Our assembly line glues covers onto small electronic parts, carried in trays. Two people now do this by hand, and the beads vary.
We need an inline glue-dispensing workstation with a six-axis collaborative arm, which passes the trays through and lays the beads itself.

1. Volume: 120 stations a year. Works cost below €20,000 each.
2. Trays: 222 × 96 mm now, up to 200 mm wide later, 100 N in all. They arrive up to 10 mm and 5° out of place.
3. Line: the neighbouring conveyors run at 660 ± 10 mm above the floor. Transport speed at least 400 mm/s.
4. Arm: 5 kg payload on an ISO 9409-1-50-4-M6 face, dispensing equipment included. It reaches 800 mm from its vertical axis on the line's side and returns to a point within ±0.05 mm.
5. Glue: 200 ml barrels with a G1/4 outlet, pressed at up to 3.5 bar, and Luer needles.
6. Space: at most 1.6 m along the line, 1.3 m across it and 1.5 m high with the arm parked.
7. Delivery: through an 800 mm door, in sections if need be. At most 250 kg in all. The heavy section rolls on the hall floor.
8. Supplies: 220 V single phase, at most 2.2 kW. Air at 4 to 8 bar.
9. Surroundings: indoor factory, 0 to 40 °C.
10. Safety: the site provides a light curtain or gate. An open guard or the emergency stop takes the arm's power away. No joint may then drop, and a trapped person must be freed by hand without power.
11. Service: a joint's electronics are changed on site with hand tools, the arm staying in place.
12. Operator: a VESA 75 or 100 screen, and a keyboard shelf for 30 N, at the station.

**Design reasoning**

## What 5 kg at full stretch asks

With its centre 50 mm beyond the tool face, the payload alone puts 5 × 9.81 × 1.18 m = 58 N m on the shoulder. With links and joints I estimate 135 N m there and 59 N m at the elbow. These two figures choose the drives. A repeat of 0.05 mm at 1.1 m is 9 arc seconds at the shoulder, so each joint gets an absolute encoder on its output as well as one on its motor.

## Layout at the brief's limits

| Choice | Taken | Rejected, and why |
|---|---|---|
| Conveyor | own stand, tied to the cabinet by two brackets | one common frame: 1,145 mm deep, door 800 mm |
| Arm's footing | M8 bolts into the frame's tubes, through a 6 mm deck | a 20 mm steel deck: 74 kg against 22 kg |
| Links | 514 + 486 mm | 850 mm in all: elbow only about 30° from straight at the rim |
| Joints | three sizes for six axes | one size: heavier reducers at the wrist add 3 × 1.35 kg × 9.81 × 1 m = 40 N m at the shoulder |
| Tray position | camera on the head | pins and stops, new for every tray |
| Head's hoses | conduit outside the arm | through the joints: a power plug, 11 mm across its corners, must pass the wrist's 11.6 mm bore |

With the needle at 800 mm and wrist 1 over it, about 200 mm above the shoulder, the links span some 825 mm. At 1,000 mm of link the elbow is still bent about 70°.

## Six joints from three cartridges

Each cartridge holds a hollow strain wave reducer with crossed rollers, a frameless 48 V motor, a brake and the motor encoder's ring. It slides into a T-shaped shell from the output end.

| Axis | Needed, N m | Reducer rated / peak | Motor × ratio × 60 % | Brake at output |
|---|---|---|---|---|
| J1, J2 | 135 (J2) | 140 / 204 | 2.4 × 100 → 144 | 200 |
| J3 | 59 | 64 / 120 | 0.75 × 160 → 72 | 112 |
| J4 to J6 | 10 | 14 / 36 | 0.25 × 100 → 15 | 30 |

The wrist figure takes the payload's centre 50 mm beyond the tool face: 5 × 9.81 × 0.18 m = 8.8 N m, plus the last joint's own weight. Every brake holds its load. Each is chosen below the reducer's peak, but the reducer's own friction adds to its grip, so whether it slips in time is to be tested. A lever on each brake frees that joint by finger. Under a closed cap it would lie behind three screws, so each cap has a 30 × 20 mm opening over it. The lever ends just under 5 mm below the surface, where no round thing over 26 mm thick can knock it. A yellow film label, scored so that a finger breaks it, keeps drips out; it isn't drawn. The forearm's elbow end has the same cap but no brake, and so a plain blue film.

Class 12.9 screws pass the torque by friction. At the shoulder, 16 × 6 kN × 0.15 × 32 mm gives 460 N m.

The upper link is a 90 × 3 mm tube. At 135 N m its plain section sees 8 MPa, so stiffness decides: a 60 × 3 tube would bend 3.5 times as much. Elbow and wrist 1 are screwed on one hole round, 45° and 30°, so J2, J3 and J4 are not parallel. Turned back one hole, the same pieces make them parallel.

At the foot, 204 N m over bolts 103 mm apart puts 990 N on each of two M8.

## A valve that shuts by itself

An 18 mm piston lifts a 4 mm stem by 1 mm. At 4 bar the air gives 242 mm² × 0.4 = 97 N against a spring of 32 N shut and 38 N open. Without air the spring closes the needle, against 5 N from the glue. The barrel stands beside the last wrist in an aluminium cup, which keeps knocks off its plastic outlet.

## Moving the trays

A 250 mm belt slides on a stainless bed between slotted rails. Its top is at 613 + 25 + 22.2 + 2 = 662 mm. The gearmotor gives 3.4 N m on a 22.5 mm radius, or 151 N; 100 N of trays at a friction of 0.4 needs 40 N. At 3.25 turns a second the belt runs at about 480 mm/s. Crowned rollers keep it central, and jack screws tension it.

## How 120 a year shapes the pieces

Three die-casting tools at an assumed €20,000 each, spread over two years, would add €250 to each station. The shells are therefore sand cast.

| Pieces | Material | Process | What it asks of the shape |
|---|---|---|---|
| Joint shells | A356 | sand casting, milling | one core, three machined openings |
| Caps | PA12 | nylon powder printing | no draft, 2 mm wall |
| Output flanges, elbow hub | 7075-T6 | turning | round, bores on one axis |
| Motor cups, tube flanges, foot | 6061-T6 | turning | seats true to one axis |
| Link tubes | 6063-T6 | sawn tube | bonded and dowelled flanges |
| Rotor shafts | C45 | turning | journal and magnet seat in one chucking |
| Head plates, valve blocks | 6061-T6 | milling | flat bar, straight bores |
| Valve stem, seat | stainless 303 | turning | round; stem from ground bar |
| Cabinet frame | S235 | sawn tube, welding | square cuts |
| Side panels, doors | DC01 | laser or punch, bend | 1.5 mm, folded edges |
| Stand | 6063-T6 | sawn slot profile | 25 mm grid |

Reducers, motors, brakes, bearings, encoders, camera, ring light, gearmotor and cabinet electrics are bought.

## Power, cables and air

Apart from the main switch, the cabinet's mains parts sit behind a screwed hood on the rear of an upright panel; the air valves sit on its front. Two contactors in series feed the arm, one for each channel of the stop circuit, and the site's guard plugs into both channels. Stopping also shuts both air solenoids and vents the barrel.

A power pair and a bus run from board to board through the hollow joints. Two 3 mm hoses and the camera's line run in the outside conduit, with free loops at shoulder, elbow and wrist.

## Building it and opening it again

1. Weld and coat the frame; fit electrics, deck and operator station.
2. Build the cartridges on the bench and put them in their shells.
3. Join the arm from the base outward, threading each lead before its seam closes.
4. Fit head and doors; bolt on the finished conveyor.

To change a board, the cap and the encoder's hub come off. A 3.6 mm slot lets the board slip off the leads, which stay in the arm. The joint then learns its zero again.

## Check against the brief

| Need | Verdict |
|---|---|
| Cost | not costed; sand casting, three joint sizes and stock profile serve it, but prices for all pieces and the assembly hours must be summed against €20,000 before release |
| Trays | belt width met: a 222 × 200 mm tray, 10 mm and 5° out, takes 239 of 250 mm; position correction to be tested |
| Line | height met, 662 mm; speed met by calculation, 480 mm/s |
| Payload | to be tested; J2 and J3 have only 5 N m each to spare, on estimated masses, so links and joints must be weighed and the sum redone first |
| Reach | not met: links suffice, but hose loops are sized for the belt, whose far corner is 735 mm out, so before release they must be lengthened for 800 mm and tested all over the line's side, the last 65 mm included, as longer ones may catch on the pole |
| Repeat | to be tested |
| Glue | fittings met; regulator gives up to 4 bar; flow, and 3.5 bar from a 4 bar supply, to be tested |
| Space | met: 1,448 × 1,145 mm, about 1,345 mm high parked |
| Door | met: cabinet 644 mm over its hinges with the arm off, stand under 520 mm |
| Mass | 200 kg budgeted, 213 kg by my sum; to be weighed |
| Rolling | four castors; to be tested |
| Power | supplies' outputs total 960 + 240 + 200 = 1,400 W, or 1,880 W while the arm draws 30 A; short peaks, with the supplies' losses, to be tested against 2.2 kW |
| Air | valve opens at 4 bar; cylinder wall sees under 2 MPa at 8 bar, and under 10 at its port's notch, where 6061-T6 yields at 240: met |
| 0 to 40 °C | fan and louvres; to be tested |
| Safety | brakes exceed the estimated loads; stopping to be tested. To free a person by hand, a helper breaks the film on a joint's cap and pushes the lever outward, without a tool: beside the lever the opening leaves 30 − 6 − 5 = 19 mm by 20 mm for a fingertip. The film bears the words "Hold arm first", as the arm sinks once J2 or J3 is freed; to be tried that way on the first arm |
| Service | access provided; to be tried on the first arm |
| Operator | VESA 75 and 100 met; 30 N at the shelf's end gives 12 N m, 9 MPa in the pole; clamps to be tested |

I accept three weak spots. The shoulder is slow, at 96°/s, for the sake of torque. The barrel limits J6 to 245°. The conduit keeps the arm to the belt's side. A fourth stays open: the brief asks for a collaborative arm, but this one has no safety-rated force limit, so it runs only behind the site's guard. The buyer has yet to say whether that will do; if not, the joints need safety-rated torque sensing and a controller to match.

One change named in the table is not yet in the model: its hose loops are still sized for the belt.

design.py (build123d, millimetres) builds the pieces and their assembly, and ends with product, the parts list, where each made piece names the folder of its shop programs. Its other words: bodies: what moves as one, the first standing still; joins: how the copies of a body hold; joints: a tree, each at 0 in the pose drawn; stops: copies that meet at the end of a range; couples: gears, screws, belts and cables; springs: their two ends; cables: drawn only; order: each copy with the way it comes from, and how far; show: about six seconds of the product at work; carries: the load of its use; yearly: how many are made in a year; spec: the ratings, loads, sizes and flows of such a product; drives: what moves each axis; tools: tool points with their payload; tolerances: datums, sizes and fits that matter, by piece. Part 1 of 5:

FILE: design.py
"""Inline dispensing cell: a six-axis collaborative arm on a cabinet, with vision head, belt conveyor and operator station."""

from collections import defaultdict
from contextlib import contextmanager
from functools import cache
from math import asin, atan2, cos, degrees, dist, hypot, radians, sin, sqrt, tan
from types import SimpleNamespace

from build123d import *


# ---------------------------------------------------------------- standards
PITCH = {2.5: 0.45, 3: 0.5, 4: 0.7, 5: 0.8, 6: 1, 8: 1.25, 12: 1.75, 16: 2}  # ISO 261, coarse
CLEAR = {2.5: 2.9, 3: 3.4, 4: 4.5, 5: 5.5, 6: 6.6, 8: 9}  # ISO 273, medium
CAP_HEAD = {2.5: 4.5, 3: 5.5, 4: 7, 5: 8.5, 6: 10, 8: 13}  # ISO 4762
BUTTON_HEAD = {3: 5.7, 4: 7.6, 5: 9.5, 6: 10.5}  # ISO 7380
SUNK_HEAD = 2.24  # ISO 10642, times the thread
SOCKET = {2.5: 2, 3: 2.5, 4: 3, 5: 4, 6: 5, 8: 6}
STUD, STUD_HOLE = {2.5: 4, 3: 5, 4: 8}, {2.5: 6, 3: 6, 4: 10}  # of a standoff
BEARINGS = {"6803": (17, 26, 5), "6805": (25, 37, 7), "6002": (15, 32, 9)}
LEAD_IN = 0.4
SLIP = 0.04  # play on the diameter at a register
BOND = 0.04  # play for retaining compound
RACE_GRIP = 0.012  # m5, under a bearing's inner ring
GRIP = 0.04  # interference of other turned press fits
RING_LEAD = SimpleNamespace(angle=20, wider=0.7)  # the mouth of a bore that an O-ring is pushed into, ISO 3601-2
CLINCH_HOLE = 5.4  # for a self-clinching nut M4
GLAND_HOLE = 16.3  # for M16
CONDUIT = 9  # slit and corrugated; it takes the head's hoses and the camera's line along the arm
CABLE_BUSH, LEAD_BUSH, CONDUIT_BUSH, DECK_BUSH = (18, 11, 10), (10, 4.5, 5), (18, CONDUIT, 10), (38, 33, 6)  # hole, bore and length of the split rubber bushes
STRAP = SimpleNamespace(wide=12, thick=1.5, stretch=0.4)  # holds the conduit, or the monitor's leads, to a tube

UP = (Align.CENTER, Align.CENTER, Align.MIN)
CUT = Mode.SUBTRACT
X, Y, Z = Vector(1, 0, 0), Vector(0, 1, 0), Vector(0, 0, 1)
DRILLED, TURNED = [], []  # the holes and lathe profiles of what has been built, for the programs


# ---------------------------------------------------------------- features
def block(x0, x1, y0, y1, z0, z1, mode=Mode.ADD):
    with Locations(((x0 + x1) / 2, (y0 + y1) / 2, (z0 + z1) / 2)):
        Box(abs(x1 - x0), abs(y1 - y0), abs(z1 - z0), mode=mode)


def disc(d, z0, z1, mode=Mode.ADD, at=((0, 0),)):
    with Locations(*[(x, y, min(z0, z1)) for x, y in at]):
        Cylinder(d / 2, abs(z1 - z0), align=UP, mode=mode)


def rod(d, place, length, mode=Mode.ADD):
    with Locations(place):
        Cylinder(d / 2, length, align=UP, mode=mode)


def polar(r, angle):
    return r * cos(radians(angle)), r * sin(radians(angle))


def circle_of(r, n, start=0):
    return [polar(r, start + 360 * k / n) for k in range(n)]


def corners(a, b, x=0, y=0):
    return [(x + i * a / 2, y + j * b / 2) for i in (-1, 1) for j in (-1, 1)]


def facing(point, way):
    """A place on a face whose z points out of it."""
    return Location(Plane(point, z_dir=way))


def on_top(points, z):
    return [Pos(x, y, z) for x, y in points]


def on_bottom(points, z):
    return [Pos(x, y, z) * Rot(180, 0, 0) for x, y in points]


def round_about(r, z, n, start):
    """Places on a cylinder about z, looking outward."""
    return [Rot(0, 0, start + 360 * k / n) * Pos(r, 0, z) * Rot(0, 90, 0) for k in range(n)]


def half_section(points):
    with BuildSketch(Plane.XZ) as half:
        with BuildLine():
            Polyline(*points, close=True)
        make_face()
    return half.sketch


def lathe(*points):
    """The half section of a turned piece from (diameter, z), or (diameter, z, chamfer)."""
    outline = []
    for k, (d, z, *bevel) in enumerate(points):
        here = Vector(d / 2, z)
        for other in (points[k - 1], points[(k + 1) % len(points)]) if bevel else (None,):
            spot = here + (Vector(other[0] / 2, other[1]) - here).normalized() * bevel[0] if other else here
            outline.append((round(spot.X, 4), round(spot.Y, 4)))
    TURNED.append(outline)
    return half_section(outline)


def drill(places, d, depth, sink=0, counter=None, tap=0, blind=False, ream=False, flat=False):
    """Holes. sink: a 90 degree countersink's mouth; counter: a counterbore's diameter and depth; tap: the thread's pitch; flat: no drill point."""
    core = d - tap
    outline = [(0, 0), (d / 2, 0)]
    if sink:
        outline = [(0, 0), (sink / 2, 0), (d / 2, (d - sink) / 2)]
    if counter:
        outline = [(0, 0), (counter[0] / 2, 0), (counter[0] / 2, -counter[1]), (d / 2, -counter[1])]
    outline.append((d / 2, -depth))
    deep = depth + 2 * tap * blind
    outline += [(core / 2, -depth), (core / 2, -deep), (0, -deep)] if deep > depth else [(0, -depth)]
    mouth = [(0, 1), (sink / 2 + 1, 1)] if sink else [(0, 0.2), (outline[1][0], 0.2)]
    tool = Solid.revolve(half_section(mouth + outline[2:]).face(), 360, Axis.Z)
    add([place * Rot(0, 0, 35) * tool for place in places], mode=CUT)
    DRILLED.append(SimpleNamespace(places=places, d=d, depth=depth, deep=deep, sink=sink, counter=counter, tap=tap, blind=blind or flat, ream=ream, flat=flat))


def tapped(places, m, depth, blind=False):
    drill(places, m, depth, tap=PITCH[m], blind=blind)


def clearance(places, m, depth):
    drill(places, CLEAR[m], depth)


def countersunk(places, m, depth, below=0):
    drill(places, CLEAR[m], depth, sink=SUNK_HEAD * m + 2 * below)


def counterbored(places, m, depth, below):
    drill(places, CLEAR[m], depth, counter=({3: 6, 4: 8, 5: 10, 6: 11, 8: 15}[m], below))


def ring_lead(place, d):
    """The cone that leads an O-ring into a bore."""
    long = RING_LEAD.wider / 2 / tan(radians(RING_LEAD.angle))
    with Locations(place * Pos(0, 0, -long)):
        Cone(d / 2, (d + RING_LEAD.wider) / 2, long, align=UP, mode=CUT)


def threads(places, m, depth, male=False, pitch=None):
    """The threads of a piece at these places, as product lists them."""
    return [{"male": male, "d": m, "pitch": pitch or PITCH[m], "from": triple(p.position), "to": triple((p * Pos(0, 0, -depth)).position)} for p in places]


def triple(v, digits=3):
    return [round(a, digits) + 0.0 for a in v]


def fold(x0, x1, y0, y1, t, high, sides):
    """Sheet on z = 0 whose sides (N, S, E, W) are bent up to high, with an inner radius of one thickness."""
    bend = 2 * t
    xa, xb, ya, yb = x0 + bend * ("W" in sides), x1 - bend * ("E" in sides), y0 + bend * ("S" in sides), y1 - bend * ("N" in sides)
    block(xa, xb, ya, yb, 0, t)
    roots = {"E": ((xb, ya), X, yb - ya), "N": ((xb, yb), Y, xb - xa), "W": ((xa, yb), -X, yb - ya), "S": ((xa, ya), -Y, xb - xa)}
    for side in sides:
        root, out, length = roots[side]
        with BuildSketch(Plane((*root, 0), x_dir=out, z_dir=out.cross(Z))) as flange:
            with BuildLine():
                Polyline((bend, bend), (bend, high), (t, high), (t, bend))
                RadiusArc((t, bend), (0, t), t)
                Line((0, t), (0, 0))
                RadiusArc((0, 0), (bend, bend), -bend)
            make_face()
        extrude(flange.sketch, -length)


def outline_of(*points):
    """A flat outline from (x, y), or (x, y, corner radius)."""
    with BuildSketch() as flat:
        with BuildLine():
            Polyline(*[p[:2] for p in points], close=True)
        make_face()
        for x, y, r in (p for p in points if len(p) == 3):
            fillet(flat.vertices().sort_by_distance((x, y, 0))[0], r)
    return flat.sketch


def rounded(a, b, r, x=0, y=0):
    return outline_of((x - a / 2, y - b / 2, r), (x + a / 2, y - b / 2, r), (x + a / 2, y + b / 2, r), (x - a / 2, y + b / 2, r))


def raised(sketch, z0, z1, mode=Mode.ADD):
    extrude(Pos(0, 0, z0) * sketch, z1 - z0, dir=Z, mode=mode)


# ---------------------------------------------------------------- standard parts
@cache
def make_screw(standard, m, length):
    tip = 0.12 * m if m < 6 else 0.6
    head, top, key = {"ISO4762": ([(m / 2, 0), (CAP_HEAD[m] / 2, 0), (CAP_HEAD[m] / 2, 0.9 * m), (CAP_HEAD[m] / 2 - 0.1 * m, m)], m, SOCKET[m]),
                      "ISO7380": ([(m / 2, 0), (BUTTON_HEAD.get(m, 0) / 2, 0), (BUTTON_HEAD.get(m, 0) / 2, 0.08 * m), (0.7 * m, 0.38 * m), (0.42 * m, 0.55 * m)], 0.55 * m, 0.6 * m),
                      "ISO10642": ([(m / 2, (1 - SUNK_HEAD) * m / 2), (SUNK_HEAD * m / 2, 0)], 0, 0.62 * m),
                      "ISO4026": ([(m / 2, 0)], 0, m / 2)}[standard]
    with BuildPart() as screw:
        revolve(half_section([(0, -length), (m / 2 - tip, -length), (m / 2, tip - length), *head, (0, top)]), Axis.Z)
        with BuildSketch(Plane.XY.offset(top)):
            RegularPolygon(key / 2, 6, major_radius=False)
        extrude(amount=-0.4 * m, mode=CUT)
    return screw.part


@cache
def make_nut(m, flats, high):
    with BuildPart() as nut:
        with BuildSketch():
            RegularPolygon(flats / 2, 6, major_radius=False)
            Circle(m / 2, mode=CUT)
        extrude(amount=high)
    return nut.part


@cache
def make_flange_nut():
    with BuildPart() as nut:  # DIN 6923, M6
        with BuildSketch():
            RegularPolygon(5, 6, major_radius=False)
        extrude(amount=6)
        disc(14.2, 0, 1.1)
        disc(6, 0, 6, CUT)
    return nut.part


@cache
def make_ring(bore, outside, high):
    with BuildPart() as ring:
        disc(outside, 0, high)
        disc(bore, 0, high, CUT)
    return ring.part


@cache
def make_clinch_nut():
    with BuildPart() as nut:
        disc(7.9, 0, 2)
        disc(CLINCH_HOLE, -0.9, 0)
        disc(4, -0.9, 2, CUT)
    return nut.part


def make_bush(hole, bore, length):
    return make_ring(bore, hole + 0.4, length)


def strap_reach(d):
    return (d + CONDUIT) / 2 + STRAP.thick


@cache
def make_strap(d):
    """Stretched round a tube of that diameter, with its eye on +x."""
    with BuildPart() as strap:
        for x, bore in ((0, d - STRAP.stretch), (strap_reach(d), CONDUIT)):
            disc(bore + 2 * STRAP.thick, -STRAP.wide / 2, STRAP.wide / 2, at=[(x, 0)])
        for x, bore in ((0, d - STRAP.stretch), (strap_reach(d), CONDUIT)):
            disc(bore, -STRAP.wide / 2, STRAP.wide / 2, CUT, [(x, 0)])
    return strap.part


def make_inner_ring(name):
    bore, outside, wide = BEARINGS[name]
    return make_ring(bore, bore + 0.32 * (outside - bore), wide)


def make_outer_ring(name):
    bore, outside, wide = BEARINGS[name]
    return make_ring(bore + 0.32 * (outside - bore) + 0.5, outside, wide)


@cache
def make_o_ring(bore, cord):
    with BuildPart() as ring:
        Torus((bore + cord) / 2, cord / 2)
    return ring.part


@cache
def make_pin(d, length):
    with BuildPart() as pin:
        disc(d, 0, length)
        chamfer(pin.edges().filter_by(GeomType.CIRCLE), 0.1 * d)
    return pin.part


@cache
def make_standoff(m, length):
    with BuildPart() as post:
        with BuildSketch():
            RegularPolygon({2.5: 5, 3: 5.5, 4: 7}[m] / 2, 6, major_radius=False)
        extrude(amount=length)
        disc(m, -STUD[m], 0)
        disc(m, length - STUD_HOLE[m], length, CUT)
    return post.part


# ---------------------------------------------------------------- arm: sizes
ARM_Y = -200
ARM_PLATE = (200, 210, 20)
ARM_BOLTS = corners(160, 120)
SHOULDER_HEIGHT = 108  # plate to J2
UPPER_ARM, FOREARM = 514, 486
UPPER_TUBE, FORE_TUBE, TUBE_WALL, TUBE_LAP = 90, 70, 3, 30
LINK_PIN = (4, 6)  # two dowels at each end of a tube keep its flanges in line while the adhesive sets; they lie flush, and are painted over
POSE = {"J1": -170.8, "J2": 20.6, "J3": 41.8, "J4": -137.3, "J5": -128.3, "J6": 95.4}
FOOT_SQUARE, FOOT_ROUND, FOOT_THICK = 126, 168, 8
FOOT_BOLTS = circle_of(73, 4, 45)
FOOT_PINS = [(0, 48), (0, -48)]
BASE_SOCKET = SimpleNamespace(d=25, pitch=1.5, flange=2.5, nose=(20, 12), nose_pitch=1, plug=55)
TOOL_FACE = 101  # from J5
ISO_CIRCLE, ISO_PILOT, ISO_PIN = 50, 31.5, 6  # ISO 9409-1-50-4-M6
TOOL_BOLTS, TOOL_PIN = circle_of(ISO_CIRCLE / 2, 4, 45), [(-ISO_CIRCLE / 2, 0)]
TOOL_FLOOR, TOOL_ROOM, TOOL_SOCKET_Z, TOOL_SOCKET_TURN = 16, 58, 23, 65
TOOL_BOARD = SimpleNamespace(d=52, hole=14, posts=circle_of(21, 3, 0), m=2.5, post=8)

SEAM, SEAM_RING, BAND, GASKET_SHEET, GASKET, CAP_WALL, CAP_TILT = 1, 0.8, 0.8, 2, 1.3, 2, 8
CAP_SCREWS, POST_TURNS, BRAKE_TURN, LEAD_TURN = (60, 180, 300), (100, 220, 340), 15, 200
BOSS, BOSS_DROP, PILLAR = 7, 3, 7
PILOT, AIR_GAP, BOARD, READER, RING, RING_GAP = 8, 0.6, 1.6, 2, 2.2, 0.4
BAND_STRETCH, SOCKET_PLAY = 0.4, 0.08  # off the diameter of a band, and of what plugs into a side branch
FLAT, TAIL_WALL = 0.6, 0.7  # the brake's flats on a rotor shaft; the bush round a cable tube
CABLE_TUBE_WALL, TUBE_LIP = 0.7, 0.6  # a power plug passes the narrowest cable tube; its foot stops on a lip
TUBE_STEP, TAIL_PLAY = 0.3, 0.3  # on the diameter: turned off a cable tube's foot, and its play in the tail bush
HUB_COLLAR, HUB_WALL, HUB_SCREW = 5, 3.5, (3, 4)  # an encoder's hub, and its two set screws
SHIM = 0.5  # under a motor's encoder ring: chosen from 0.1 to 0.9 by the shoulder's depth below the standoffs, it sets the reading gap
WAVE = SimpleNamespace(room=1, sheet=0.3, squeeze=0.15, crests=3)  # the washer behind a rotor's floating bearing
CUP_LIP, ROTOR_FLOAT = 0.8, 0.4  # in front of that bearing's outer ring: a lip, and the free way to it
LEVER = SimpleNamespace(wide=5, thick=2, under=4)  # a brake's hand release, and how far it ends under the middle of the cap's opening
RELEASE = SimpleNamespace(long=30, wide=20, beyond=6)  # that opening, which a film label closes, and how far it runs on beyond the lever
CLIP = SimpleNamespace(spacer=6, high=8, bore=4.2, wall=1, wide=4, screw=12)  # holds the 48 V pair on a board's screw
READER_TURNS = (265, 75)  # the motor's read head, and the joint's
PIN_REACH = 4  # of the dowel that goes into a reducer's output


def joint_size(**sizes):
    """A joint's own frame: z = 0 at the reducer's seat, +z toward the cap, +x along the side branch."""
    j = SimpleNamespace(**sizes)
    j.branch_r = j.r - 0.5
    j.reach = j.axis + j.seam  # from the branch's axis to the seam
    j.shoulder = j.branch - j.socket_depth
    j.flange_face = -(j.seam + SEAM / 2 + j.socket_depth)
    j.boss_r = j.r - j.wall - 2.4
    j.stack_z = j.deep + 1 + (j.coil - j.stack) / 2
    j.floor_z = j.deep + j.coil + 2
    j.bearing_z = j.floor_z + CUP_LIP + ROTOR_FLOAT
    j.back_z = j.bearing_z + BEARINGS[j.bearing][2] + WAVE.room
    j.journal = BEARINGS[j.bearing][0]
    j.board_z = j.back_z + j.post
    j.shaft_end = j.board_z - READER - RING_GAP
    j.ring_z = j.board_z + BOARD + READER + RING_GAP
    j.hub_top = j.ring_z + RING + HUB_COLLAR
    j.tube_end = j.hub_top + 0.5
    j.hub_screw_z = RING + HUB_COLLAR / 2
    j.stub_end = j.stack_z + j.stack - 2
    j.flats = j.journal - 2 * FLAT
    j.set_screws = round_about((j.rotor_bore - BOND) / 2, j.stack_z + 2, 2, 90)
    j.flange_bolts, j.output_bolts = circle_of(j.pcd / 2, j.n, 180 / j.n), circle_of(j.out_pcd / 2, j.out_n, 180 / j.out_n)
    j.output_pin = [(j.out_pcd / 2, 0)]
    j.posts, j.brake_bolts = [polar(j.post_r, a) for a in POST_TURNS], circle_of(j.brake / 2 - 3.8, 3, BRAKE_TURN)
    j.cap_bolts = [(*polar(j.boss_r, a), j.axis + j.rim + polar(j.boss_r, a)[0] * tan(radians(j.slope)) - BOSS_DROP) for a in CAP_SCREWS]
    j.socket_wall = j.branch_r - BAND - j.socket / 2
    return j


# Rated and peak are the reducer's limits for average and for starting torque, in N m. Through 60 % efficiency the motor gives the first at its rated torque, and the second at under 2.5 times that.
# Speed is the motor's under full load. First line: the shell. All below it is inside
SHOULDER = joint_size(name="Shoulder", r=61, wall=4, axis=63, seam=15, lip=14.5, branch=74, rim=47, slope=16, top=73, edge=14, band=12.5, blend=10,
                      socket=108, socket_depth=14, radial_m=4, radial_n=12, radial_length=12, radial_edge=7.5, seat=9,
                      size=25, ratio=100, rated=140, peak=204, speed=96, flange=115, flange_t=9, pcd=102, n=12, m=4, bolt=16, body=91, deep=27.5,
                      out=21, out_d=76, out_pcd=64, out_n=16, out_m=4, out_bolt=16, stub=35, bore=29, unit_grams=(1450, 450, 150),
                      stator=85, stack=23, coil=34, gap_d=63, rotor_bore=51, set_screw=6, ledge=2.2, torque=2.4, rpm=1600, motor_grams=(291, 170, 191),
                      bearing="6805", shaft_bore=21, brake=60, brake_t=23, brake_nm=2, brake_bolt=25, brake_grams=(380, 30),
                      small_m=3, post=30, post_r=34, lead_r=35.5, tube=19, encoder=36, ring_bore=23, board="Large", side=51)
ELBOW = joint_size(name="Elbow", r=50, wall=3.5, axis=41, seam=13, lip=9.5, branch=66.5, rim=36, slope=19, top=55, edge=11, band=12.5, blend=8,
                   socket=88, socket_depth=14, radial_m=4, radial_n=8, radial_length=12, radial_edge=7.5, seat=9,
                   size=20, ratio=160, rated=64, peak=120, speed=130, flange=95, flange_t=8, pcd=84, n=12, m=3, bolt=16, body=76, deep=25.5,
                   out=19, out_d=62, out_pcd=50, out_n=12, out_m=4, out_bolt=16, stub=26, bore=21, unit_grams=(970, 285, 80),
                   stator=70, stack=10, coil=20, gap_d=51, rotor_bore=40, set_screw=6, ledge=2, torque=0.75, rpm=3500, motor_grams=(89, 103, 72),
                   bearing="6805", shaft_bore=21, brake=60, brake_t=13, brake_nm=0.7, brake_bolt=16, brake_grams=(200, 25),
                   small_m=3, post=19, post_r=34, lead_r=31.5, tube=19, encoder=36, ring_bore=23, board="Large", side=43)
WRIST = joint_size(name="Wrist", r=38, wall=3.25, axis=36, seam=13, lip=12.5, branch=48.5, rim=27.5, slope=19, top=50, edge=9, band=10, blend=6,
                   socket=64, socket_depth=11.5, radial_m=3, radial_n=12, radial_length=10, radial_edge=6, seat=6,
                   size=14, ratio=100, rated=14, peak=36, speed=180, flange=70, flange_t=7, pcd=63, n=8, m=3, bolt=12, body=56, deep=26,
                   out=19, out_d=45, out_pcd=34, out_n=8, out_m=3, out_bolt=10, stub=18, bore=14, unit_grams=(510, 148, 42),
                   stator=50, stack=8, coil=16, gap_d=35, rotor_bore=26, set_screw=3, ledge=1.6, torque=0.25, rpm=5000, motor_grams=(56, 27, 32),
                   bearing="6803", shaft_bore=14, brake=42, brake_t=9, brake_nm=0.3, brake_bolt=12, brake_grams=(75, 10),
                   small_m=2.5, post=15, post_r=24.8, lead_r=22.4, tube=13, encoder=24, ring_bore=15.5, board="Small", side=31.5)
# The links are straight. Elbow and wrist are each screwed on one hole round their seam; with both turned back that hole, the same pieces make J2, J3 and J4 parallel
UPPER_CLOCK, FORE_CLOCK = 360 / ELBOW.radial_n, -360 / WRIST.radial_n
BOARD_OUTLINE = {"Large": (82, 36), "Small": (64, 27)}  # diameter, and the flat that lets the cables by
BOARD_SLOT = 3.6  # a board slips off the lines that run through it, so that they stay in the arm when it is changed
# Right-angle headers with their plugs in, measured from the pins: where the body begins, the header's mouth, the plug's end
POWER_PLUG = SimpleNamespace(body=4.1, mouth=13.1, end=22, wide=9.9, high=5.2, pitch=5, poles=2, hole=1.9, pegs=(10, 5.5, 1))  # XT30PW
MOTOR_PLUGS = {"Large": SimpleNamespace(body=4.2, mouth=13.2, end=22, wide=11.5, high=5.2, pitch=3.5, poles=3, hole=1.9, pegs=(10, 6.5, 1), lead=1.6),  # MR30PW
               "Small": SimpleNamespace(body=1.9, mouth=10.4, end=18, wide=8.4, high=5, pitch=2.5, poles=3, hole=1.2, pegs=(7.18, 2.5, 1.7), lead=1.4)}  # Nano-Fit
SIGNAL_PLUG, SIGNAL_PITCH = (4.2, 5.8, 7.3), 1.25  # JST GH, upright, with two poles
SIGNAL_POLES = {"Signal plug": 2, "Brake plug": 3, "Lamp plug": 4}  # bus, brake and lamp each fit their own header only


def plug_places(power, **upright):
    """All plugs lie on top of a board, where a finger reaches them once the cap is off. The three long ones share the gaps between the cap's screws."""
    places = {name: Rot(0, 0, 120 * k) * power for k, name in enumerate(("shaft power", "motor", "branch power"))}
    return places | {name.replace("_", " "): Rot(0, 0, angle) * Pos(r, 0) for name, (r, angle) in upright.items()}


# Power and bus come from the hollow shaft, and from the side branch
PLUGS = {"Large": plug_places(Pos(28, 7) * Rot(0, 0, 122), shaft_bus=(24, 100), branch_bus=(24, 340), brake=(35, 236), lamp=(35, 116)),
         "Small": plug_places(Pos(21, 6) * Rot(0, 0, 126), shaft_bus=(27, 119), branch_bus=(16.5, 337), brake=(26.5, 240))}
TOOL_POWER = Pos(-15.5, 12) * Rot(0, 0, 270)
TOOL_PLUGS = {"bus": polar(17, 285), "light": polar(17, 325), "socket": polar(20, TOOL_SOCKET_TURN)}
HUB_FACE = -2 * ELBOW.seam - 3
LAMP_BORE, LAMP_SPIGOT = 91.8, 2.2
LAMP_LEAD = [(-ELBOW.pcd / 2, 0)]
RADIAL_SINK = 0.25
COLLAR = {"Shoulder": 5, "Elbow": 3, "Wrist": 4}


def branch_face(j):
    """The face of the side branch, with z pointing out of it."""
    return Pos(j.branch, 0, j.axis) * Rot(0, 90, 0)


def radial_places(j, r):
    """The radial screws of a socket whose mouth is z = 0."""
    return round_about(r, -j.radial_edge, j.radial_n, 180 / j.radial_n)


def rim_plane(j, lift=0):
    return Plane((0, 0, j.axis + j.rim), x_dir=(cos(radians(j.slope)), 0, sin(radians(j.slope))), z_dir=(-sin(radians(j.slope)), 0, cos(radians(j.slope)))).offset(lift)


def cup_places(j, r):
    return round_about(r, j.deep - PILOT / 2, 4, 45)


# ---------------------------------------------------------------- arm: shells and covers
def housing_room(j, stock=0):
    """The hollow of a shell, as its core leaves it."""
    inner, high = j.r - j.wall, j.axis + j.rim + j.r
    with BuildPart() as room:
        disc(2 * inner, j.seat, high)
        rod(2 * inner - 1, Pos(0, 0, j.axis) * Rot(0, 90, 0), j.shoulder - 3.5)
        rod(j.socket - 6, Pos(0, 0, j.axis) * Rot(0, 90, 0), j.branch)
        split(bisect_by=Plane.XY.offset(j.seat))
        for x, y, z in j.cap_bolts:  # bosses of the cap's screws, tied to the wall
            with Locations(Pos(x, y, z - 11) * Rot(0, 0, degrees(atan2(y, x)))):
                Cylinder(BOSS / 2, 11 + stock, align=UP, mode=CUT)
                Box(j.wall + 1, BOSS, 11 + stock, align=(Align.MIN, Align.CENTER, Align.MIN), mode=CUT)
    return room.part


def housing_body(j):
    """Barrel and side branch, blended, before their ends are cut."""
    with BuildPart() as body:
        rod(2 * j.r, Pos(0, 0, -2 * j.lip - 10) * Rot(0, 0, 180), j.axis + 2 * j.r + 2 * j.lip + 10)
        rod(2 * j.branch_r, Pos(0, 0, j.axis) * Rot(0, 90, 0), j.branch + 20)
        fillet([edge for edge in body.edges() if edge.geom_type not in (GeomType.LINE, GeomType.CIRCLE)], j.blend)
    return body.part


def housing(j):
    body, room = housing_body(j), housing_room(j)
    with BuildPart() as shell:
        add(body)
        split(bisect_by=rim_plane(j), keep=Keep.BOTTOM)
        split(bisect_by=Plane.XY.offset(-j.lip))
        split(bisect_by=Plane.YZ.offset(j.branch - j.band), keep=Keep.BOTTOM)
        rod(2 * (j.branch_r - BAND), branch_face(j) * Pos(0, 0, -j.band), j.band)
        add(room, mode=CUT)
        disc(j.flange + 0.4, -j.lip, 0, CUT)
        disc(j.body + SLIP, 0, j.seat, CUT)
        rod(j.socket, branch_face(j) * Pos(0, 0, -j.socket_depth), j.socket_depth, CUT)
        for mouth, d in ((branch_face(j), j.socket), (Rot(180, 0, 0), j.body + SLIP)):
            with Locations(mouth * Pos(0, 0, -LEAD_IN)):
                Cone(d / 2, d / 2 + LEAD_IN, LEAD_IN, align=UP, mode=CUT)
        tapped(on_bottom(j.flange_bolts, 0), j.m, j.seat)
        if j is ELBOW:
            drill(on_bottom(LAMP_LEAD, 0), 3, j.seat)
        tapped([Pos(*bolt) for bolt in j.cap_bolts], 3, 6.5, blind=True)
        countersunk([branch_face(j) * p for p in radial_places(j, j.branch_r - BAND)], j.radial_m, j.socket_wall + 0.5, RADIAL_SINK)
    return shell.part


def crown(j, inset):
    """The cap's outer body, or with inset its hollow: a barrel under a low, tilted dome."""
    dome = 12 * j.r
    with BuildPart() as body:
        with Locations(Pos(0, 0, j.axis + j.top) * Rot(0, -CAP_TILT, 0) * Pos(0, 0, -dome) * Rot(90, 0, 0) * Rot(0, 0, -90)):
            Sphere(dome - inset)
        disc(2 * (j.r - inset), j.axis - 10, j.axis + 2 * j.top, Mode.INTERSECT)
        fillet(body.faces().filter_by(GeomType.SPHERE).edges(), j.edge - inset)
    return body.part


def release_place(j):
    """The middle of the opening over the brake's lever, on the cap's dome."""
    dome, x = 12 * j.r, j.brake / 2 - 0.5 + RELEASE.beyond - RELEASE.long / 2
    return Pos(0, 0, j.axis + j.top) * Rot(0, -CAP_TILT, 0) * Pos(0, 0, -dome) * Rot(0, degrees(x / dome), 0) * Pos(0, 0, dome)


def lever_top(j):
    """Above the brake's foot."""
    return release_place(j).position.Z - LEVER.under - j.back_z


def cap(j):
    outside, inside, half = crown(j, 0), crown(j, CAP_WALL), crown(j, CAP_WALL / 2)
    with BuildPart() as pillars:
        for x, y, z in j.cap_bolts:
            disc(BOSS + 1.4, z + BOSS_DROP + 3.2, j.axis + 2 * j.top, at=[(x, y)])
        add(half, mode=Mode.INTERSECT)
    with BuildPart() as feet:  # they stand on the bosses and set the gasket's squeeze
        for x, y, z in j.cap_bolts:
            disc(BOSS - 0.2, z, z + PILLAR, at=[(x, y)])
        disc(2 * (j.r - j.wall) - 0.7, 0, j.axis + 2 * j.top, Mode.INTERSECT)
        with PolarLocations(j.boss_r, len(CAP_SCREWS), CAP_SCREWS[0]):  # open toward the wall, where a closed hole would leave a sliver
            Box(BOSS, CLEAR[3] + 0.2, j.axis + 2 * j.top, align=(Align.MIN, Align.CENTER, Align.MIN), mode=CUT)
    with BuildPart() as cover:
        add(outside)
        add(inside, mode=CUT)
        split(bisect_by=rim_plane(j, GASKET))
        add(pillars.part)
        add(feet.part)
        counterbored([Pos(x, y, z + PILLAR + 50) for x, y, z in j.cap_bolts], 3, PILLAR + 50, 50)
        with BuildSketch(Plane(release_place(j))):
            SlotOverall(RELEASE.long, RELEASE.wide)
        extrude(amount=5, both=True, mode=CUT)
    return cover.part


def gasket(j):
    """Closed-cell foam; the cap squeezes it to GASKET."""
    stretch = 1 / cos(radians(j.slope))
    with BuildPart() as ring:
        with BuildSketch():
            Ellipse(j.r * stretch, j.r)
            Ellipse((j.r - j.wall + 0.5) * stretch, j.r - j.wall + 0.5, mode=CUT)
        extrude(amount=GASKET_SHEET)
    return ring.part


def band(j):
    """Stretched over the radial screws of a seam, and captive between the shell's step and the seam."""
    return make_ring(2 * (j.branch_r - BAND) - BAND_STRETCH, 2 * j.branch_r - BAND_STRETCH, j.band - 0.2)


def seam_ring(j):
    """PTFE, between the two shells of a seam."""
    return make_ring(j.socket + 0.4, 2 * j.branch_r, SEAM_RING)


# ---------------------------------------------------------------- arm: drives
@cache
def make_reducer_housing(name):
    """Hat-type strain wave unit, as ordered with a hollow input that is short at the front and has a long plain stub behind, and a pilot for the motor's cup."""
    j = SIZES[name]
    with BuildPart() as case:
        revolve(half_section([(j.out_d / 2 + 0.45, 0.5 - j.seam), (j.body / 2, 0.5 - j.seam), (j.body / 2, -j.flange_t), (j.flange / 2, -j.flange_t), (j.flange / 2, 0), (j.body / 2, 0),
                              (j.body / 2, j.deep - PILOT), (j.stator / 2, j.deep - PILOT), (j.stator / 2, j.deep), (j.stub / 2 + 0.45, j.deep), (j.stub / 2 + 0.45, -2), (j.out_d / 2 + 0.45, -2)]), Axis.Z)
        clearance(on_top(j.flange_bolts, 0), j.m, j.flange_t)
        drill(cup_places(j, j.stator / 2), 3, 6.5)
    return case.part


@cache
def make_reducer_output(name):
    j = SIZES[name]
    with BuildPart() as output:
        disc(j.out_d, -j.out, -2.3)
        chamfer(output.edges().filter_by(GeomType.CIRCLE), 0.5)
        disc(j.stub + 0.9, -j.out, 0, CUT)
        drill(on_bottom(j.output_bolts, -j.out), j.out_m, 2 * j.out_m)
        drill(on_bottom(j.output_pin, -j.out), j.out_m + SLIP, PIN_REACH + 1)
    return output.part


@cache
def make_wave_generator(name):
    j = SIZES[name]
    with BuildPart() as shaft:
        disc(j.stub, output_top(j) + 1.5, j.stub_end)
        chamfer(shaft.edges().filter_by(GeomType.CIRCLE), 0.5)
        disc(j.bore, -j.out, j.stub_end, CUT)
    return shaft.part


@cache
def make_stator(name):
    j = SIZES[name]
    with BuildPart() as stack:
        disc(j.stator, 0, j.stack)
        disc(j.gap_d, 0, j.stack, CUT)
        with PolarLocations(j.gap_d / 2, 18):
            Box(2.4, 1.2, j.stack, align=UP, mode=CUT)
    return stack.part


@cache
def make_windings(name):
    j = SIZES[name]
    tall, outer, inner = (j.coil - j.stack) / 2, j.stator / 2 - j.ledge - 0.6, j.gap_d / 2 + 1.3
    with BuildPart() as coils:
        for foot, way in ((0, -1), (j.stack, 1)):
            revolve(half_section([(inner, foot), (outer, foot), (outer, foot + way * (tall - 1)), (outer - 1, foot + way * tall), (inner + 1, foot + way * tall), (inner, foot + way * (tall - 1))]), Axis.Z)
        with Locations((0, 0, -tall), (0, 0, j.stack + tall)):
            with PolarLocations((outer + inner) / 2, 18):
                Box(outer - inner + 2, 0.8, 1.5 * tall, mode=CUT)
    return coils.part


@cache
def make_rotor(name):
    j = SIZES[name]
    with BuildPart() as rotor:
        disc(j.gap_d - 2 * AIR_GAP, -2, j.stack + 2)
        disc(j.rotor_bore, -2, j.stack + 2, CUT)
        with Locations((0, 0, -2)):
            with PolarLocations(j.gap_d / 2 - AIR_GAP, 20):
                Box(3, 0.5, j.stack + 4, align=UP, mode=CUT)
    return rotor.part


def brake_grip(j):
    return j.brake_bolt - 2 * j.small_m


@cache
def make_brake(name):
    """Slim spring-applied brake: magnet, armature and pressure plate. 
    Its hand lever stands up through the board's slot to the cap's opening: through the broken film, a finger pushes it outward and frees that one joint without power."""
    j = SIZES[name]
    with BuildPart() as body:
        disc(j.brake, 0, j.brake_t)
        disc(j.journal + 3, 0, j.brake_t, CUT)
        disc(j.brake - 13, 1.2, 3.8, CUT)
        disc(CLEAR[j.small_m], 0, j.brake_t, CUT, j.brake_bolts)
        disc(CAP_HEAD[j.small_m] + 0.5, brake_grip(j), j.brake_t, CUT, j.brake_bolts)
        disc(6, 0, j.brake_t, CUT, [polar(j.lead_r, LEAD_TURN)])
        outer, top = j.brake / 2 - 0.5, lever_top(j)
        upright(outline_of((outer - LEVER.wide, j.brake_t - 1), (outer, j.brake_t - 1), (outer, top, 2), (outer - LEVER.wide, top, 2)), -LEVER.thick / 2, LEVER.thick / 2)
    return body.part


@cache
def make_brake_disc(name):
    j = SIZES[name]
    with BuildPart() as hub:
        disc(j.brake - 14, 1.4, 3.6)
        disc(j.journal + 2.2, 0.5, 8)
        with BuildSketch():
            Circle(j.journal / 2)
            Rectangle(j.flats + SLIP, j.journal + 1, mode=Mode.INTERSECT)
        extrude(amount=8, mode=CUT)
    return hub.part


def make_encoder_ring(name):
    j = SIZES[name]
    return make_ring(j.ring_bore, j.encoder, RING)


def make_ring_shim(name):
    j = SIZES[name]
    return make_ring(j.ring_bore + 0.2, j.journal + 2, SHIM)


@cache
def make_wave_washer(name):
    """z = 0 on the bearing's outer ring."""
    outside = BEARINGS[name][1]
    mean, wide, swing = 0.455 * outside, 0.07 * outside, (WAVE.room - WAVE.sheet) / 2 + WAVE.squeeze
    with BuildPart() as washer:
        for start in (0, 180):
            for turn in range(start, start + 181, 10):
                with BuildSketch(Plane.XZ.rotated((0, 0, turn))):
                    with Locations((mean, WAVE.room / 2 + swing * cos(radians(WAVE.crests * turn)))):
                        Rectangle(wide, WAVE.sheet)
            loft()
    return washer.part


@cache
def make_wire_clip(m):
    """A P-clip on a spacer: its screw stands on z, and the wires run along y."""
    reach, outside = clip_reach(m), CLIP.bore + 2 * CLIP.wall
    eye = Pos(reach, -CLIP.wide / 2, CLIP.high) * Rot(-90, 0, 0)
    with BuildPart() as clip:
        disc(CAP_HEAD[m] + 0.5, 0, CLIP.spacer)
        block(0, reach, -CLIP.wide / 2, CLIP.wide / 2, CLIP.spacer - 1.5, CLIP.spacer)
        rod(outside, eye, CLIP.wide)
        rod(CLIP.bore, eye, CLIP.wide, CUT)
        disc(CLEAR[m], 0, CLIP.spacer, CUT)
    return clip.part


def clip_reach(m):
    return m + 3.3


def clip_places(j):
    """For the pair that comes out of the hollow shaft, and for the one in the side branch."""
    return {way: Rot(0, 0, turn) * Pos(j.post_r, 0, j.board_z + BOARD) for way, turn in zip(("shaft", "branch"), POST_TURNS[::2])}


def hub_screws(j, r):
    return round_about(r, j.hub_screw_z, 4, -45)[:2]


def encoder_hub(j):
    """Carries the joint's ring. It slides down the cable tube onto a feeler gauge laid on the read head, and is locked there. z = 0 under the ring."""
    bore, seat, collar, top = j.tube + SLIP, j.ring_bore - BOND, j.tube + 2 * HUB_WALL, RING + HUB_COLLAR
    with BuildPart() as hub:
        revolve(lathe((bore, 0, 0.3), (seat, 0, 0.2), (seat, RING), (collar, RING), (collar, top, 0.5), (bore, top, 0.3)), Axis.Z)
        tapped(hub_screws(j, collar / 2), HUB_SCREW[0], HUB_WALL + 0.3)
    return hub.part


def tail_bush(j):
    """Sits in the board, captive under the encoder's hub, and keeps the cable tube's end from swinging. z = 0 under the board."""
    bore, seat, top = j.tube + TAIL_PLAY, j.tube + 2 * TAIL_WALL - SLIP, BOARD + READER
    with BuildPart() as bush:
        revolve(lathe((bore, 0, 0.2), (seat, 0), (seat, BOARD), (seat + 1.5, BOARD), (seat + 1.5, top), (bore, top)), Axis.Z)
    return bush.part


@cache
def make_reader():
    with BuildPart() as head:
        block(-2.5, 2.5, -3, 3, 0, READER)
    return head.part


def plug_pins(size):
    return [(0, size.pitch * (k - (size.poles - 1) / 2)) for k in range(size.poles)]


def header_holes(size, place):
    """In a board, for a header's pins and its two pegs."""
    x, y, peg = size.pegs
    for d, points in ((size.hole, plug_pins(size)), (peg, [(x, y), (x, -y)])):
        for point in points:
            rod(d, place * Pos(*point), BOARD, CUT)


def side_plug(s):
    with BuildPart() as plug:
        block(s.body, s.mouth, -s.wide / 2, s.wide / 2, 0, s.high)
        block(s.mouth, s.end - 2.5, -s.wide / 2, s.wide / 2, 0.2, s.high - 0.2)
        disc(s.hole - 0.3, -BOARD, s.high / 2, at=plug_pins(s))
        for _, y in plug_pins(s):
            rod(0.8 * min(s.pitch, 4), Pos(-1, y, s.high / 2) * Rot(0, 90, 0), s.end + 1)
    return plug.part


@cache
def make_power_plug():
    return side_plug(POWER_PLUG)


@cache
def make_motor_plug(kind):
    return side_plug(MOTOR_PLUGS[kind])


@cache
def make_signal_plug(name):
    deep, wide, high = SIGNAL_PLUG
    wide += SIGNAL_PITCH * (SIGNAL_POLES[name] - 2)
    with BuildPart() as plug:
        block(-deep / 2, deep / 2, -wide / 2, wide / 2, 0, 4)
        block(0.5 - deep / 2, deep / 2 - 0.5, 1 - wide / 2, wide / 2 - 1, 4, high)
    return plug.part


def reader_places(j):
    """The motor's read head under the board, and the joint's on top of it."""
    under, over = (Rot(0, 0, turn) * Pos(j.encoder / 2 - 1, 0, j.board_z) for turn in READER_TURNS)
    return [under * Rot(180, 0, 0), over * Pos(0, 0, BOARD)]


def rotor_shaft(j):
    front, rotor_z, seat, ledge, bore = j.deep + 0.5, j.stack_z - 2, j.rotor_bore - BOND, j.journal + 2.6, j.stub + BOND
    race, tail, ring = j.journal + RACE_GRIP, j.journal - SLIP, j.ring_bore + GRIP
    with BuildPart() as shaft:
        revolve(lathe((bore, front, LEAD_IN), (seat + 3, front, LEAD_IN), (seat + 3, rotor_z), (seat, rotor_z), (seat, rotor_z + j.stack + 4, LEAD_IN), (ledge, rotor_z + j.stack + 4),
                      (ledge, j.bearing_z), (race, j.bearing_z), (race, j.back_z - 1), (tail, j.back_z - 0.2), (tail, j.shaft_end - RING - SHIM, 0.2), (ring, j.shaft_end - RING - SHIM), (ring, j.shaft_end, 0.3),
                      (j.shaft_bore, j.shaft_end, 0.2), (j.shaft_bore, j.stub_end), (bore, j.stub_end)), Axis.Z)
        for side in (-1, 1):
            block(side * j.flats / 2, side * j.journal, -j.journal, j.journal, j.back_z, j.shaft_end, CUT)
        tapped(j.set_screws, 3, (seat - bore) / 2 + 0.3)
    return shaft.part


def motor_cup(j):
    """The bearing's seat is H6: the outer ring floats in it against a wave washer, and the reducer alone locates the rotor."""
    front, outside, bore, room, seat = j.deep - PILOT, j.body - 0.4, j.stator + BOND, j.stator - 2 * j.ledge, BEARINGS[j.bearing][1] + 0.01
    floor = j.back_z - j.floor_z
    with BuildPart() as cup:
        revolve(lathe((bore, front, LEAD_IN), (outside, front, 0.3), (outside, j.back_z, 0.5), (seat, j.back_z, 0.3),
                      (seat, j.floor_z + CUP_LIP), (seat - 2.5, j.floor_z + CUP_LIP), (seat - 2.5, j.floor_z), (room, j.floor_z), (room, j.stack_z + j.stack), (bore, j.stack_z + j.stack)), Axis.Z)
        tapped(on_top(j.brake_bolts, j.back_z), j.small_m, floor)
        open_below = 2 * j.post_r + j.small_m < room
        tapped(on_top(j.posts, j.back_z), j.small_m, floor if open_below else 1.9 * j.small_m, blind=not open_below)
        drill(on_top([polar(j.lead_r, LEAD_TURN)], j.back_z), 4, j.back_z - j.stack_z - j.stack)
        countersunk(cup_places(j, outside / 2), 3, (outside - bore) / 2 + 0.3, RADIAL_SINK)
    return cup.part


def output_face(j):
    return HUB_FACE if j is ELBOW else j.flange_face


def output_top(j):
    return -15 if j is ELBOW else 0.1 - j.seam


def cable_tube(j):
    """Runs from the output back through the rotor: it shields the cables and turns the joint's encoder. Its foot is turned true for a press fit."""
    foot, bore, seat, step = output_face(j) + TUBE_LIP, j.tube - 2 * CABLE_TUBE_WALL, j.tube - TUBE_STEP + GRIP, output_top(j) + 1
    with BuildPart() as tube:
        revolve(lathe((bore, foot, 0.1), (seat, foot, 0.2), (seat, step), (j.tube, step + 0.5), (j.tube, j.tube_end, 0.2), (bore, j.tube_end, 0.3)), Axis.Z)
    return tube.part


def output_bore(j):
    """The inside of what is screwed to a reducer's output: the cable tube's seat, through its whole thickness."""
    face, seat, mouth = output_face(j), j.tube - TUBE_STEP, j.tube - 2 * CABLE_TUBE_WALL
    return [(seat, output_top(j), 0.3), (seat, face + TUBE_LIP), (mouth, face + TUBE_LIP), (mouth, face, 0.3)]


def output_pilot(j):
    """The recess for the reducer's output. It leaves a neck round the cable tube, which reaches into the output's bore."""
    top, pilot = output_top(j), (j.out_d + SLIP) / 2
    revolve(half_section([(j.stub / 2, -j.out), (pilot, -j.out), (pilot, top - LEAD_IN), (pilot + LEAD_IN, top), (j.stub / 2, top)]), Axis.Z, mode=CUT)


def output_holes(j):
    """For the screws, and for the dowel that clocks the output."""
    face = output_face(j)
    clearance(on_bottom(j.output_bolts, face), j.out_m, -j.out - face)
    drill(on_bottom(j.output_pin, face), j.out_m, -j.out - face, ream=True)


def output_flange(j):
    top, mouth = output_top(j), Pos(0, 0, -j.seam - SEAM / 2)
    with BuildPart() as flange:
        revolve(lathe((j.socket - SOCKET_PLAY, j.flange_face, 0.6), (j.socket - SOCKET_PLAY, top, 0.2), *output_bore(j)), Axis.Z)
        output_pilot(j)
        output_holes(j)
        tapped([mouth * p for p in radial_places(j, (j.socket - SOCKET_PLAY) / 2)], j.radial_m, j.radial_length - j.socket_wall + 1.7, blind=True)
    return flange.part


@cache
def make_elbow_hub():
    """Joins the elbow's output to the forearm's shell, in the seat that a reducer would take."""
    j, seat = ELBOW, -2 * ELBOW.seam
    with BuildPart() as hub:
        revolve(lathe((j.body, HUB_FACE, LEAD_IN), (j.body, seat), (j.flange, seat, 0.3), (j.flange, -j.out, 0.3), (j.out_d + 10, -j.out), (j.out_d + 10, output_top(j), LEAD_IN), *output_bore(j)), Axis.Z)
        output_pilot(j)
        output_holes(j)
        clearance(on_bottom(j.flange_bolts + LAMP_LEAD, seat), j.m, -j.out - seat)
    return hub.part


@cache
def make_lamp_ring():
    j = ELBOW
    foot, spigot = j.lip - 2 * j.seam, j.flange + 0.3
    with BuildPart() as ring:
        revolve(lathe((LAMP_BORE, foot - LAMP_SPIGOT), (spigot, foot - LAMP_SPIGOT, LEAD_IN), (spigot, foot), (2 * j.r, foot), (2 * j.r, -j.lip - 0.3), (LAMP_BORE, -j.lip - 0.3)), Axis.Z)
    return ring.part


def make_led_strip():
    return make_ring(LAMP_BORE - 2.4, LAMP_BORE - BOND, 4)


def drive_board(kind):
    j, (d, flat) = {"Large": ELBOW, "Small": WRIST}[kind], BOARD_OUTLINE[kind]
    with BuildPart() as board:
        disc(d, 0, BOARD)
        disc(j.tube + 2 * TAIL_WALL, 0, BOARD, CUT)
        block(flat, d, -d, d, 0, BOARD, CUT)
        block(0, d, -BOARD_SLOT / 2, BOARD_SLOT / 2, 0, BOARD, CUT)
        if j.boss_r - 5 < d / 2:
            disc(10, 0, BOARD, CUT, [bolt[:2] for bolt in j.cap_bolts])
        disc(j.small_m + 0.2, 0, BOARD, CUT, j.posts)
        for name, size in (("shaft power", POWER_PLUG), ("branch power", POWER_PLUG), ("motor", MOTOR_PLUGS[kind])):
            header_holes(size, PLUGS[kind][name])
    return board.part


@cache
def make_tool_board():
    with BuildPart() as board:
        disc(TOOL_BOARD.d, 0, BOARD)
        disc(TOOL_BOARD.hole, 0, BOARD, CUT)
        disc(TOOL_BOARD.m + 0.2, 0, BOARD, CUT, TOOL_BOARD.posts)
        header_holes(POWER_PLUG, TOOL_POWER)
    return board.part


# ---------------------------------------------------------------- arm: foot, links and tool flange
@cache
def make_arm_plate():
    long, wide, thick = ARM_PLATE
    with BuildPart() as plate:
        raised(rounded(long, wide, 5), 0, thick)
        drill(on_top([(0, 0)], thick), BASE_SOCKET.d, thick, tap=BASE_SOCKET.pitch)
        counterbored(on_top(ARM_BOLTS, thick), 8, thick, 9)
        tapped(on_top(FOOT_BOLTS, thick), 8, thick)
        drill(on_top(FOOT_PINS, thick), 6, 15, blind=True, ream=True)
    return plate.part


@cache
def make_base_socket():
    """z = 0 on top of the arm's plate. Plate and arm lift off as one, once the plug is unscrewed from under the deck."""
    s, thick = BASE_SOCKET, ARM_PLATE[2]
    with BuildPart() as socket:
        with BuildSketch():
            RegularPolygon(15, 6, major_radius=False)
        extrude(amount=s.flange)
        disc(s.d, -thick, 0)
        disc(s.nose[0], -thick, s.nose[1] - thick, CUT)
    return socket.part


@cache
def make_base_plug():
    s = BASE_SOCKET
    with BuildPart() as plug:
        revolve(half_section([(0, s.nose[1] - 1), (s.nose[0] / 2 - 0.5, s.nose[1] - 1), (s.nose[0] / 2, s.nose[1] - 1.5), (s.nose[0] / 2, 0), (s.d / 2, 0), (s.d / 2, 15 - s.plug), (9, -s.plug), (0, -s.plug)]), Axis.Z)
    return plug.part


FOOT_Z = SHOULDER.axis - SHOULDER_HEIGHT


@cache
def make_base_foot():
    j = SHOULDER
    face, top = -j.seam - SEAM / 2, output_top(j)
    with BuildPart() as foot:
        revolve(lathe((FOOT_ROUND, FOOT_Z, 0.5), (FOOT_ROUND, FOOT_Z + FOOT_THICK, 1), (2 * j.r, FOOT_Z + FOOT_THICK), (2 * j.r, face, 0.5), (j.socket, face), (j.socket, top),
                      *output_bore(j), (74, j.flange_face), (74, FOOT_Z, 0.5)), Axis.Z)
        block(-FOOT_SQUARE / 2, FOOT_SQUARE / 2, -FOOT_SQUARE / 2, FOOT_SQUARE / 2, FOOT_Z, 0, Mode.INTERSECT)
        output_pilot(j)
        output_holes(j)
        clearance(on_bottom(FOOT_BOLTS, FOOT_Z), 8, FOOT_THICK)
        drill(on_bottom(FOOT_PINS, FOOT_Z), 6.1, 10, blind=True)
    return foot.part


def link_pins(j, d):
    """The dowels' places on a diameter, from a side branch's face."""
    return round_about(d / 2, COLLAR[j.name] + TUBE_LAP / 2, 2, 0)

def tube_flange(j, tube):
    """Plugs into a side branch, and is bonded into a link's tube. z = 0 at the branch's face."""
    plug, spigot, collar, end = j.socket - SOCKET_PLAY, tube - 2 * TUBE_WALL - 0.3, COLLAR[j.name], COLLAR[j.name] + TUBE_LAP
    wide, narrow = j.socket - 2 * (j.radial_m + 2.5), spigot - 6
    bore = [(narrow, end, 0.5), (narrow, -2), (wide, -2), (wide, 0.3 - j.socket_depth, 0.5)] if wide > narrow else [(wide, end, 0.5), (wide, 0.3 - j.socket_depth, 0.5)]
    with BuildPart() as flange:
        revolve(lathe((plug, 0.3 - j.socket_depth, 0.6), (plug, 0), (2 * j.branch_r, 0), (2 * j.branch_r, collar, 2), (spigot, collar), (spigot, end, 1), *bore), Axis.Z)
        tapped(radial_places(j, plug / 2), j.radial_m, (plug - wide) / 2 + 0.3)
        drill(link_pins(j, spigot), LINK_PIN[0], (spigot - min(wide, narrow)) / 2 + 0.2, ream=True)
    return flange.part


def tube_length(link, a, b):
    return link - sum(j.branch + COLLAR[j.name] for j in (a, b))


def link_tube(d, length):
    with BuildPart() as tube:
        disc(d, 0, length)
        disc(d - 2 * TUBE_WALL, 0, length, CUT)
        drill(round_about(d / 2, TUBE_LAP / 2, 2, 0) + round_about(d / 2, length - TUBE_LAP / 2, 2, 0), LINK_PIN[0] + 0.1, TUBE_WALL + 0.2)
    return tube.part


@cache
def make_upper_arm_tube():
    return link_tube(UPPER_TUBE, tube_length(UPPER_ARM, SHOULDER, ELBOW))


@cache
def make_forearm_tube():
    return link_tube(FORE_TUBE, tube_length(FOREARM, ELBOW, WRIST))


TOOL_LENGTH = TOOL_FACE - WRIST.reach - SEAM / 2
TOOL_SOCKET = round_about(35, TOOL_SOCKET_Z, 1, TOOL_SOCKET_TURN)


@cache
def make_tool_flange():
    """z = 0 at the tool's face."""
    j, top, step = WRIST, TOOL_LENGTH, 2 * (WRIST.branch_r - BAND)
    with BuildPart() as flange:
        revolve(lathe((ISO_PILOT, 0, 0.5), (63, 0, 1), (63, 11), (70, 11, 1), (70, 30), (2 * j.branch_r, 30, 1), (2 * j.branch_r, top - j.band), (step, top - j.band), (step, top),
                      (j.socket, top, LEAD_IN), (j.socket, top - j.socket_depth), (TOOL_ROOM, top - j.socket_depth), (TOOL_ROOM, TOOL_FLOOR), (16, TOOL_FLOOR, 0.5), (16, 6, 0.5), (ISO_PILOT, 6)), Axis.Z)
        tapped(on_bottom(TOOL_BOLTS, 0), 6, 11.5, blind=True)
        drill(on_bottom(TOOL_PIN, 0), ISO_PIN, 8, blind=True, ream=True)
        tapped(on_top(TOOL_BOARD.posts, TOOL_FLOOR), TOOL_BOARD.m, 4.8, blind=True)
        countersunk([Pos(0, 0, top) * p for p in radial_places(j, step / 2)], j.radial_m, (step - j.socket) / 2 + 0.3, RADIAL_SINK)
        drill(TOOL_SOCKET, 8, 6.6, tap=0.5, counter=(11, 0.6))
    return flange.part


@cache
def make_tool_socket():
    with BuildPart() as socket:
        disc(8, -5, 0)
        disc(10.5, 0, 3)
        disc(8.4, 3, 11)
        disc(5.6, 5, 11, CUT)
    return socket.part


SIZES = {j.name: j for j in (SHOULDER, ELBOW, WRIST)}


@cache
def make_shoulder_housing():
    return housing(SHOULDER)


@cache
def make_shoulder_cap():
    return cap(SHOULDER)


@cache
def make_shoulder_gasket():
    return gasket(SHOULDER)


@cache
def make_shoulder_band():
    return band(SHOULDER)


@cache
def make_shoulder_rotor_shaft():
    return rotor_shaft(SHOULDER)


@cache
def make_shoulder_motor_cup():
    return motor_cup(SHOULDER)


@cache
def make_shoulder_cable_tube():
    return cable_tube(SHOULDER)


@cache
def make_shoulder_output_flange():
    return output_flange(SHOULDER)


@cache
def make_shoulder_seam_ring():
    return seam_ring(SHOULDER)


@cache
def make_elbow_housing():
    return housing(ELBOW)


@cache
def make_elbow_cap():
    return cap(ELBOW)


@cache
def make_elbow_gasket():
    return gasket(ELBOW)


@cache
def make_elbow_band():
    return band(ELBOW)


@cache
def make_elbow_rotor_shaft():
    return rotor_shaft(ELBOW)


@cache
def make_elbow_motor_cup():
    return motor_cup(ELBOW)


@cache
def make_elbow_cable_tube():
    return cable_tube(ELBOW)


@cache
def make_wrist_housing():
    return housing(WRIST)


@cache
def make_wrist_cap():
    return cap(WRIST)


@cache
def make_wrist_gasket():
    return gasket(WRIST)


@cache
def make_wrist_band():
    return band(WRIST)


@cache
def make_wrist_rotor_shaft():
    return rotor_shaft(WRIST)


@cache
def make_wrist_motor_cup():
    return motor_cup(WRIST)


@cache
def make_wrist_cable_tube():
    return cable_tube(WRIST)


@cache
def make_wrist_output_flange():
    return output_flange(WRIST)


@cache
def make_wrist_seam_ring():
    return seam_ring(WRIST)


@cache
def make_shoulder_tube_flange():
    return tube_flange(SHOULDER, UPPER_TUBE)


@cache
def make_upper_elbow_flange():
    return tube_flange(ELBOW, UPPER_TUBE)


@cache
def make_fore_elbow_flange():
    return tube_flange(ELBOW, FORE_TUBE)


@cache
def make_wrist_tube_flange():
    return tube_flange(WRIST, FORE_TUBE)


@cache
def make_large_tail_bush():
    return tail_bush(ELBOW)


@cache
def make_small_tail_bush():
    return tail_bush(WRIST)


@cache
def make_large_encoder_hub():
    return encoder_hub(ELBOW)


@cache
def make_small_encoder_hub():
    return encoder_hub(WRIST)


@cache
def make_large_drive_board():
    return drive_board("Large")


@cache
def make_small_drive_board():
    return drive_board("Small")


# ---------------------------------------------------------------- dispensing head: z = 0 at the tool's face, +x toward the camera
HEAD_PLATE, HEAD_ROUND, HEAD_PILOT, LIGHT_BAR = 10, 33.5, 3, 6
CARRIER_X, CARRIER_Y, CARRIER_FOOT = (50, 60), (-30, 42), -81
CARRIER_BOLTS = [(55, -20), (55, 32)]
CARRIER_WAY = (-17, -35)  # y and z of the hole in which the conduit ends
VALVE_AT = (80, 24, -58)  # the stem's axis, at the joint of cylinder and fluid body
VALVE_X, VALVE_WIDE, CYLINDER_TALL, BODY_TALL = (-20, 16), 30, 46, 23
VALVE_BOLTS = [(-10, 6), (10, 6)]  # y, z
BODY_BOLTS = [(-14, 0), (11, 0)]
STEM, PISTON, PISTON_Z, PISTON_TALL, STROKE = 4, 18, 19, 8, 1
CAP_THREAD, CAP_LENGTH, CAP_FLANGE = 20, 7, 5
SEAT_THREAD, SEAT_LENGTH, SEAT_BORE, SEAT_FLATS, SEAT_SEAL, CHAMBER = 10, 7, 1.5, 13, (10.8, 2), 7
SEAL_BORE, SEAL_DEEP, SEAL_WASHER = 6.5, 1.9, 0.8
AIR_PORT_Z, GLUE_PORT_Z = 15.5, -9
SPRING = SimpleNamespace(wire=1.4, outer=14, coils=3, free=17, fitted=CYLINDER_TALL - CAP_LENGTH - PISTON_Z - PISTON_TALL)
SEAT_Z = SEAT_LENGTH - BODY_TALL
STEM_TIP = SEAT_Z - (SEAT_BORE / 2 - 0.4) / tan(radians(30))
SEAT_HEAD, NUT_THREAD, SEAT_NOSE = 6, 5, 16  # below the body: the flats, the thread of the needle's nut, and the root of the Luer cone
LUER_Z, NEEDLE_LENGTH, NEEDLE_FLANGE = -BODY_TALL - SEAT_NOSE, 33, 2
NUT_DEEP, NUT_FLOOR, NUT_FLATS_Z = 9.5, 1.5, 5
NEEDLE_TIP = (VALVE_AT[0], VALVE_AT[1], VALVE_AT[2] + LUER_Z - NEEDLE_LENGTH)
BARREL_X, BRACKET_X, BRACKET_Z, BRACKET_WIDE, BRACKET_PORT = 82, (38, 50, 94), (17, 40), 24, 22
BRACKET_BOLTS = [(44, VALVE_AT[1] + side * 6) for side in (-1, 1)]
OUTLET = SimpleNamespace(d=13.157, pitch=1.337, long=10, seal=(17, 1.2))  # G1/4, ISO 228
HOLDER = SimpleNamespace(neck=30, neck_tall=13, d=44, tall=41, bore=40, floor=17, flute=(4, 11), flutes=circle_of(16.2, 16))
BARREL_TOP, BARREL_NIPPLE = 151, 22  # the top from the holder's floor, the nipple from the top
CAMERA_X, CAMERA, CAMERA_Z = 171, 29, (-35, 7)
CAMERA_BACK = CAMERA_X - CAMERA / 2
CAMERA_ARM_Z, CAMERA_ARM_BOLTS, CAMERA_BOLTS = (-50, -28), (-44.5, -33.5), (-20, -3)
LIGHT = SimpleNamespace(outside=118, inside=62, tall=25, top=CARRIER_FOOT - LIGHT_BAR)
LIGHT_BAR_X, LIGHT_BAR_Y = (47, 136), (-26, 4)
LIGHT_BAR_BOLTS, LIGHT_BOLTS = [(55, -18), (55, -4)], [(128, -18), (128, -4)]


def on_side(points, x, way):
    """Places (y, z) on a face square to x."""
    return [facing((x, y, z), way * X) for y, z in points]


def on_front(points, y, way):
    """Places (x, z) on a face square to y."""
    return [facing((x, y, z), way * Y) for x, z in points]


def upright(sketch, y0, y1):
    """Extrudes an outline in x and z from y0 to y1."""
    extrude(Plane.XZ.offset(-y0) * sketch, y1 - y0, dir=Y)


@cache
def make_adapter_plate():
    with BuildPart() as plate:
        with BuildSketch() as shape:
            with BuildLine():
                Polyline((0, HEAD_ROUND), (26, CARRIER_Y[1]), (CARRIER_X[1], CARRIER_Y[1]), (CARRIER_X[1], CARRIER_Y[0]), (0, -HEAD_ROUND))
                ThreePointArc((0, -HEAD_ROUND), (-HEAD_ROUND, 0), (0, HEAD_ROUND))
            make_face()
        extrude(amount=-HEAD_PLATE)
        disc(ISO_PILOT - SLIP, 0, HEAD_PILOT)
        drill(on_top([(0, 0)], HEAD_PILOT), CABLE_BUSH[0], HEAD_PLATE + HEAD_PILOT)
        drill(on_top(TOOL_PIN, 0), ISO_PIN + 0.1, 8, flat=True)
        countersunk(on_bottom(TOOL_BOLTS, -HEAD_PLATE), 6, HEAD_PLATE)
        countersunk(on_bottom(BRACKET_BOLTS, -HEAD_PLATE), 4, HEAD_PLATE)
        clearance(on_top(CARRIER_BOLTS, 0), 5, HEAD_PLATE)
    return plate.part
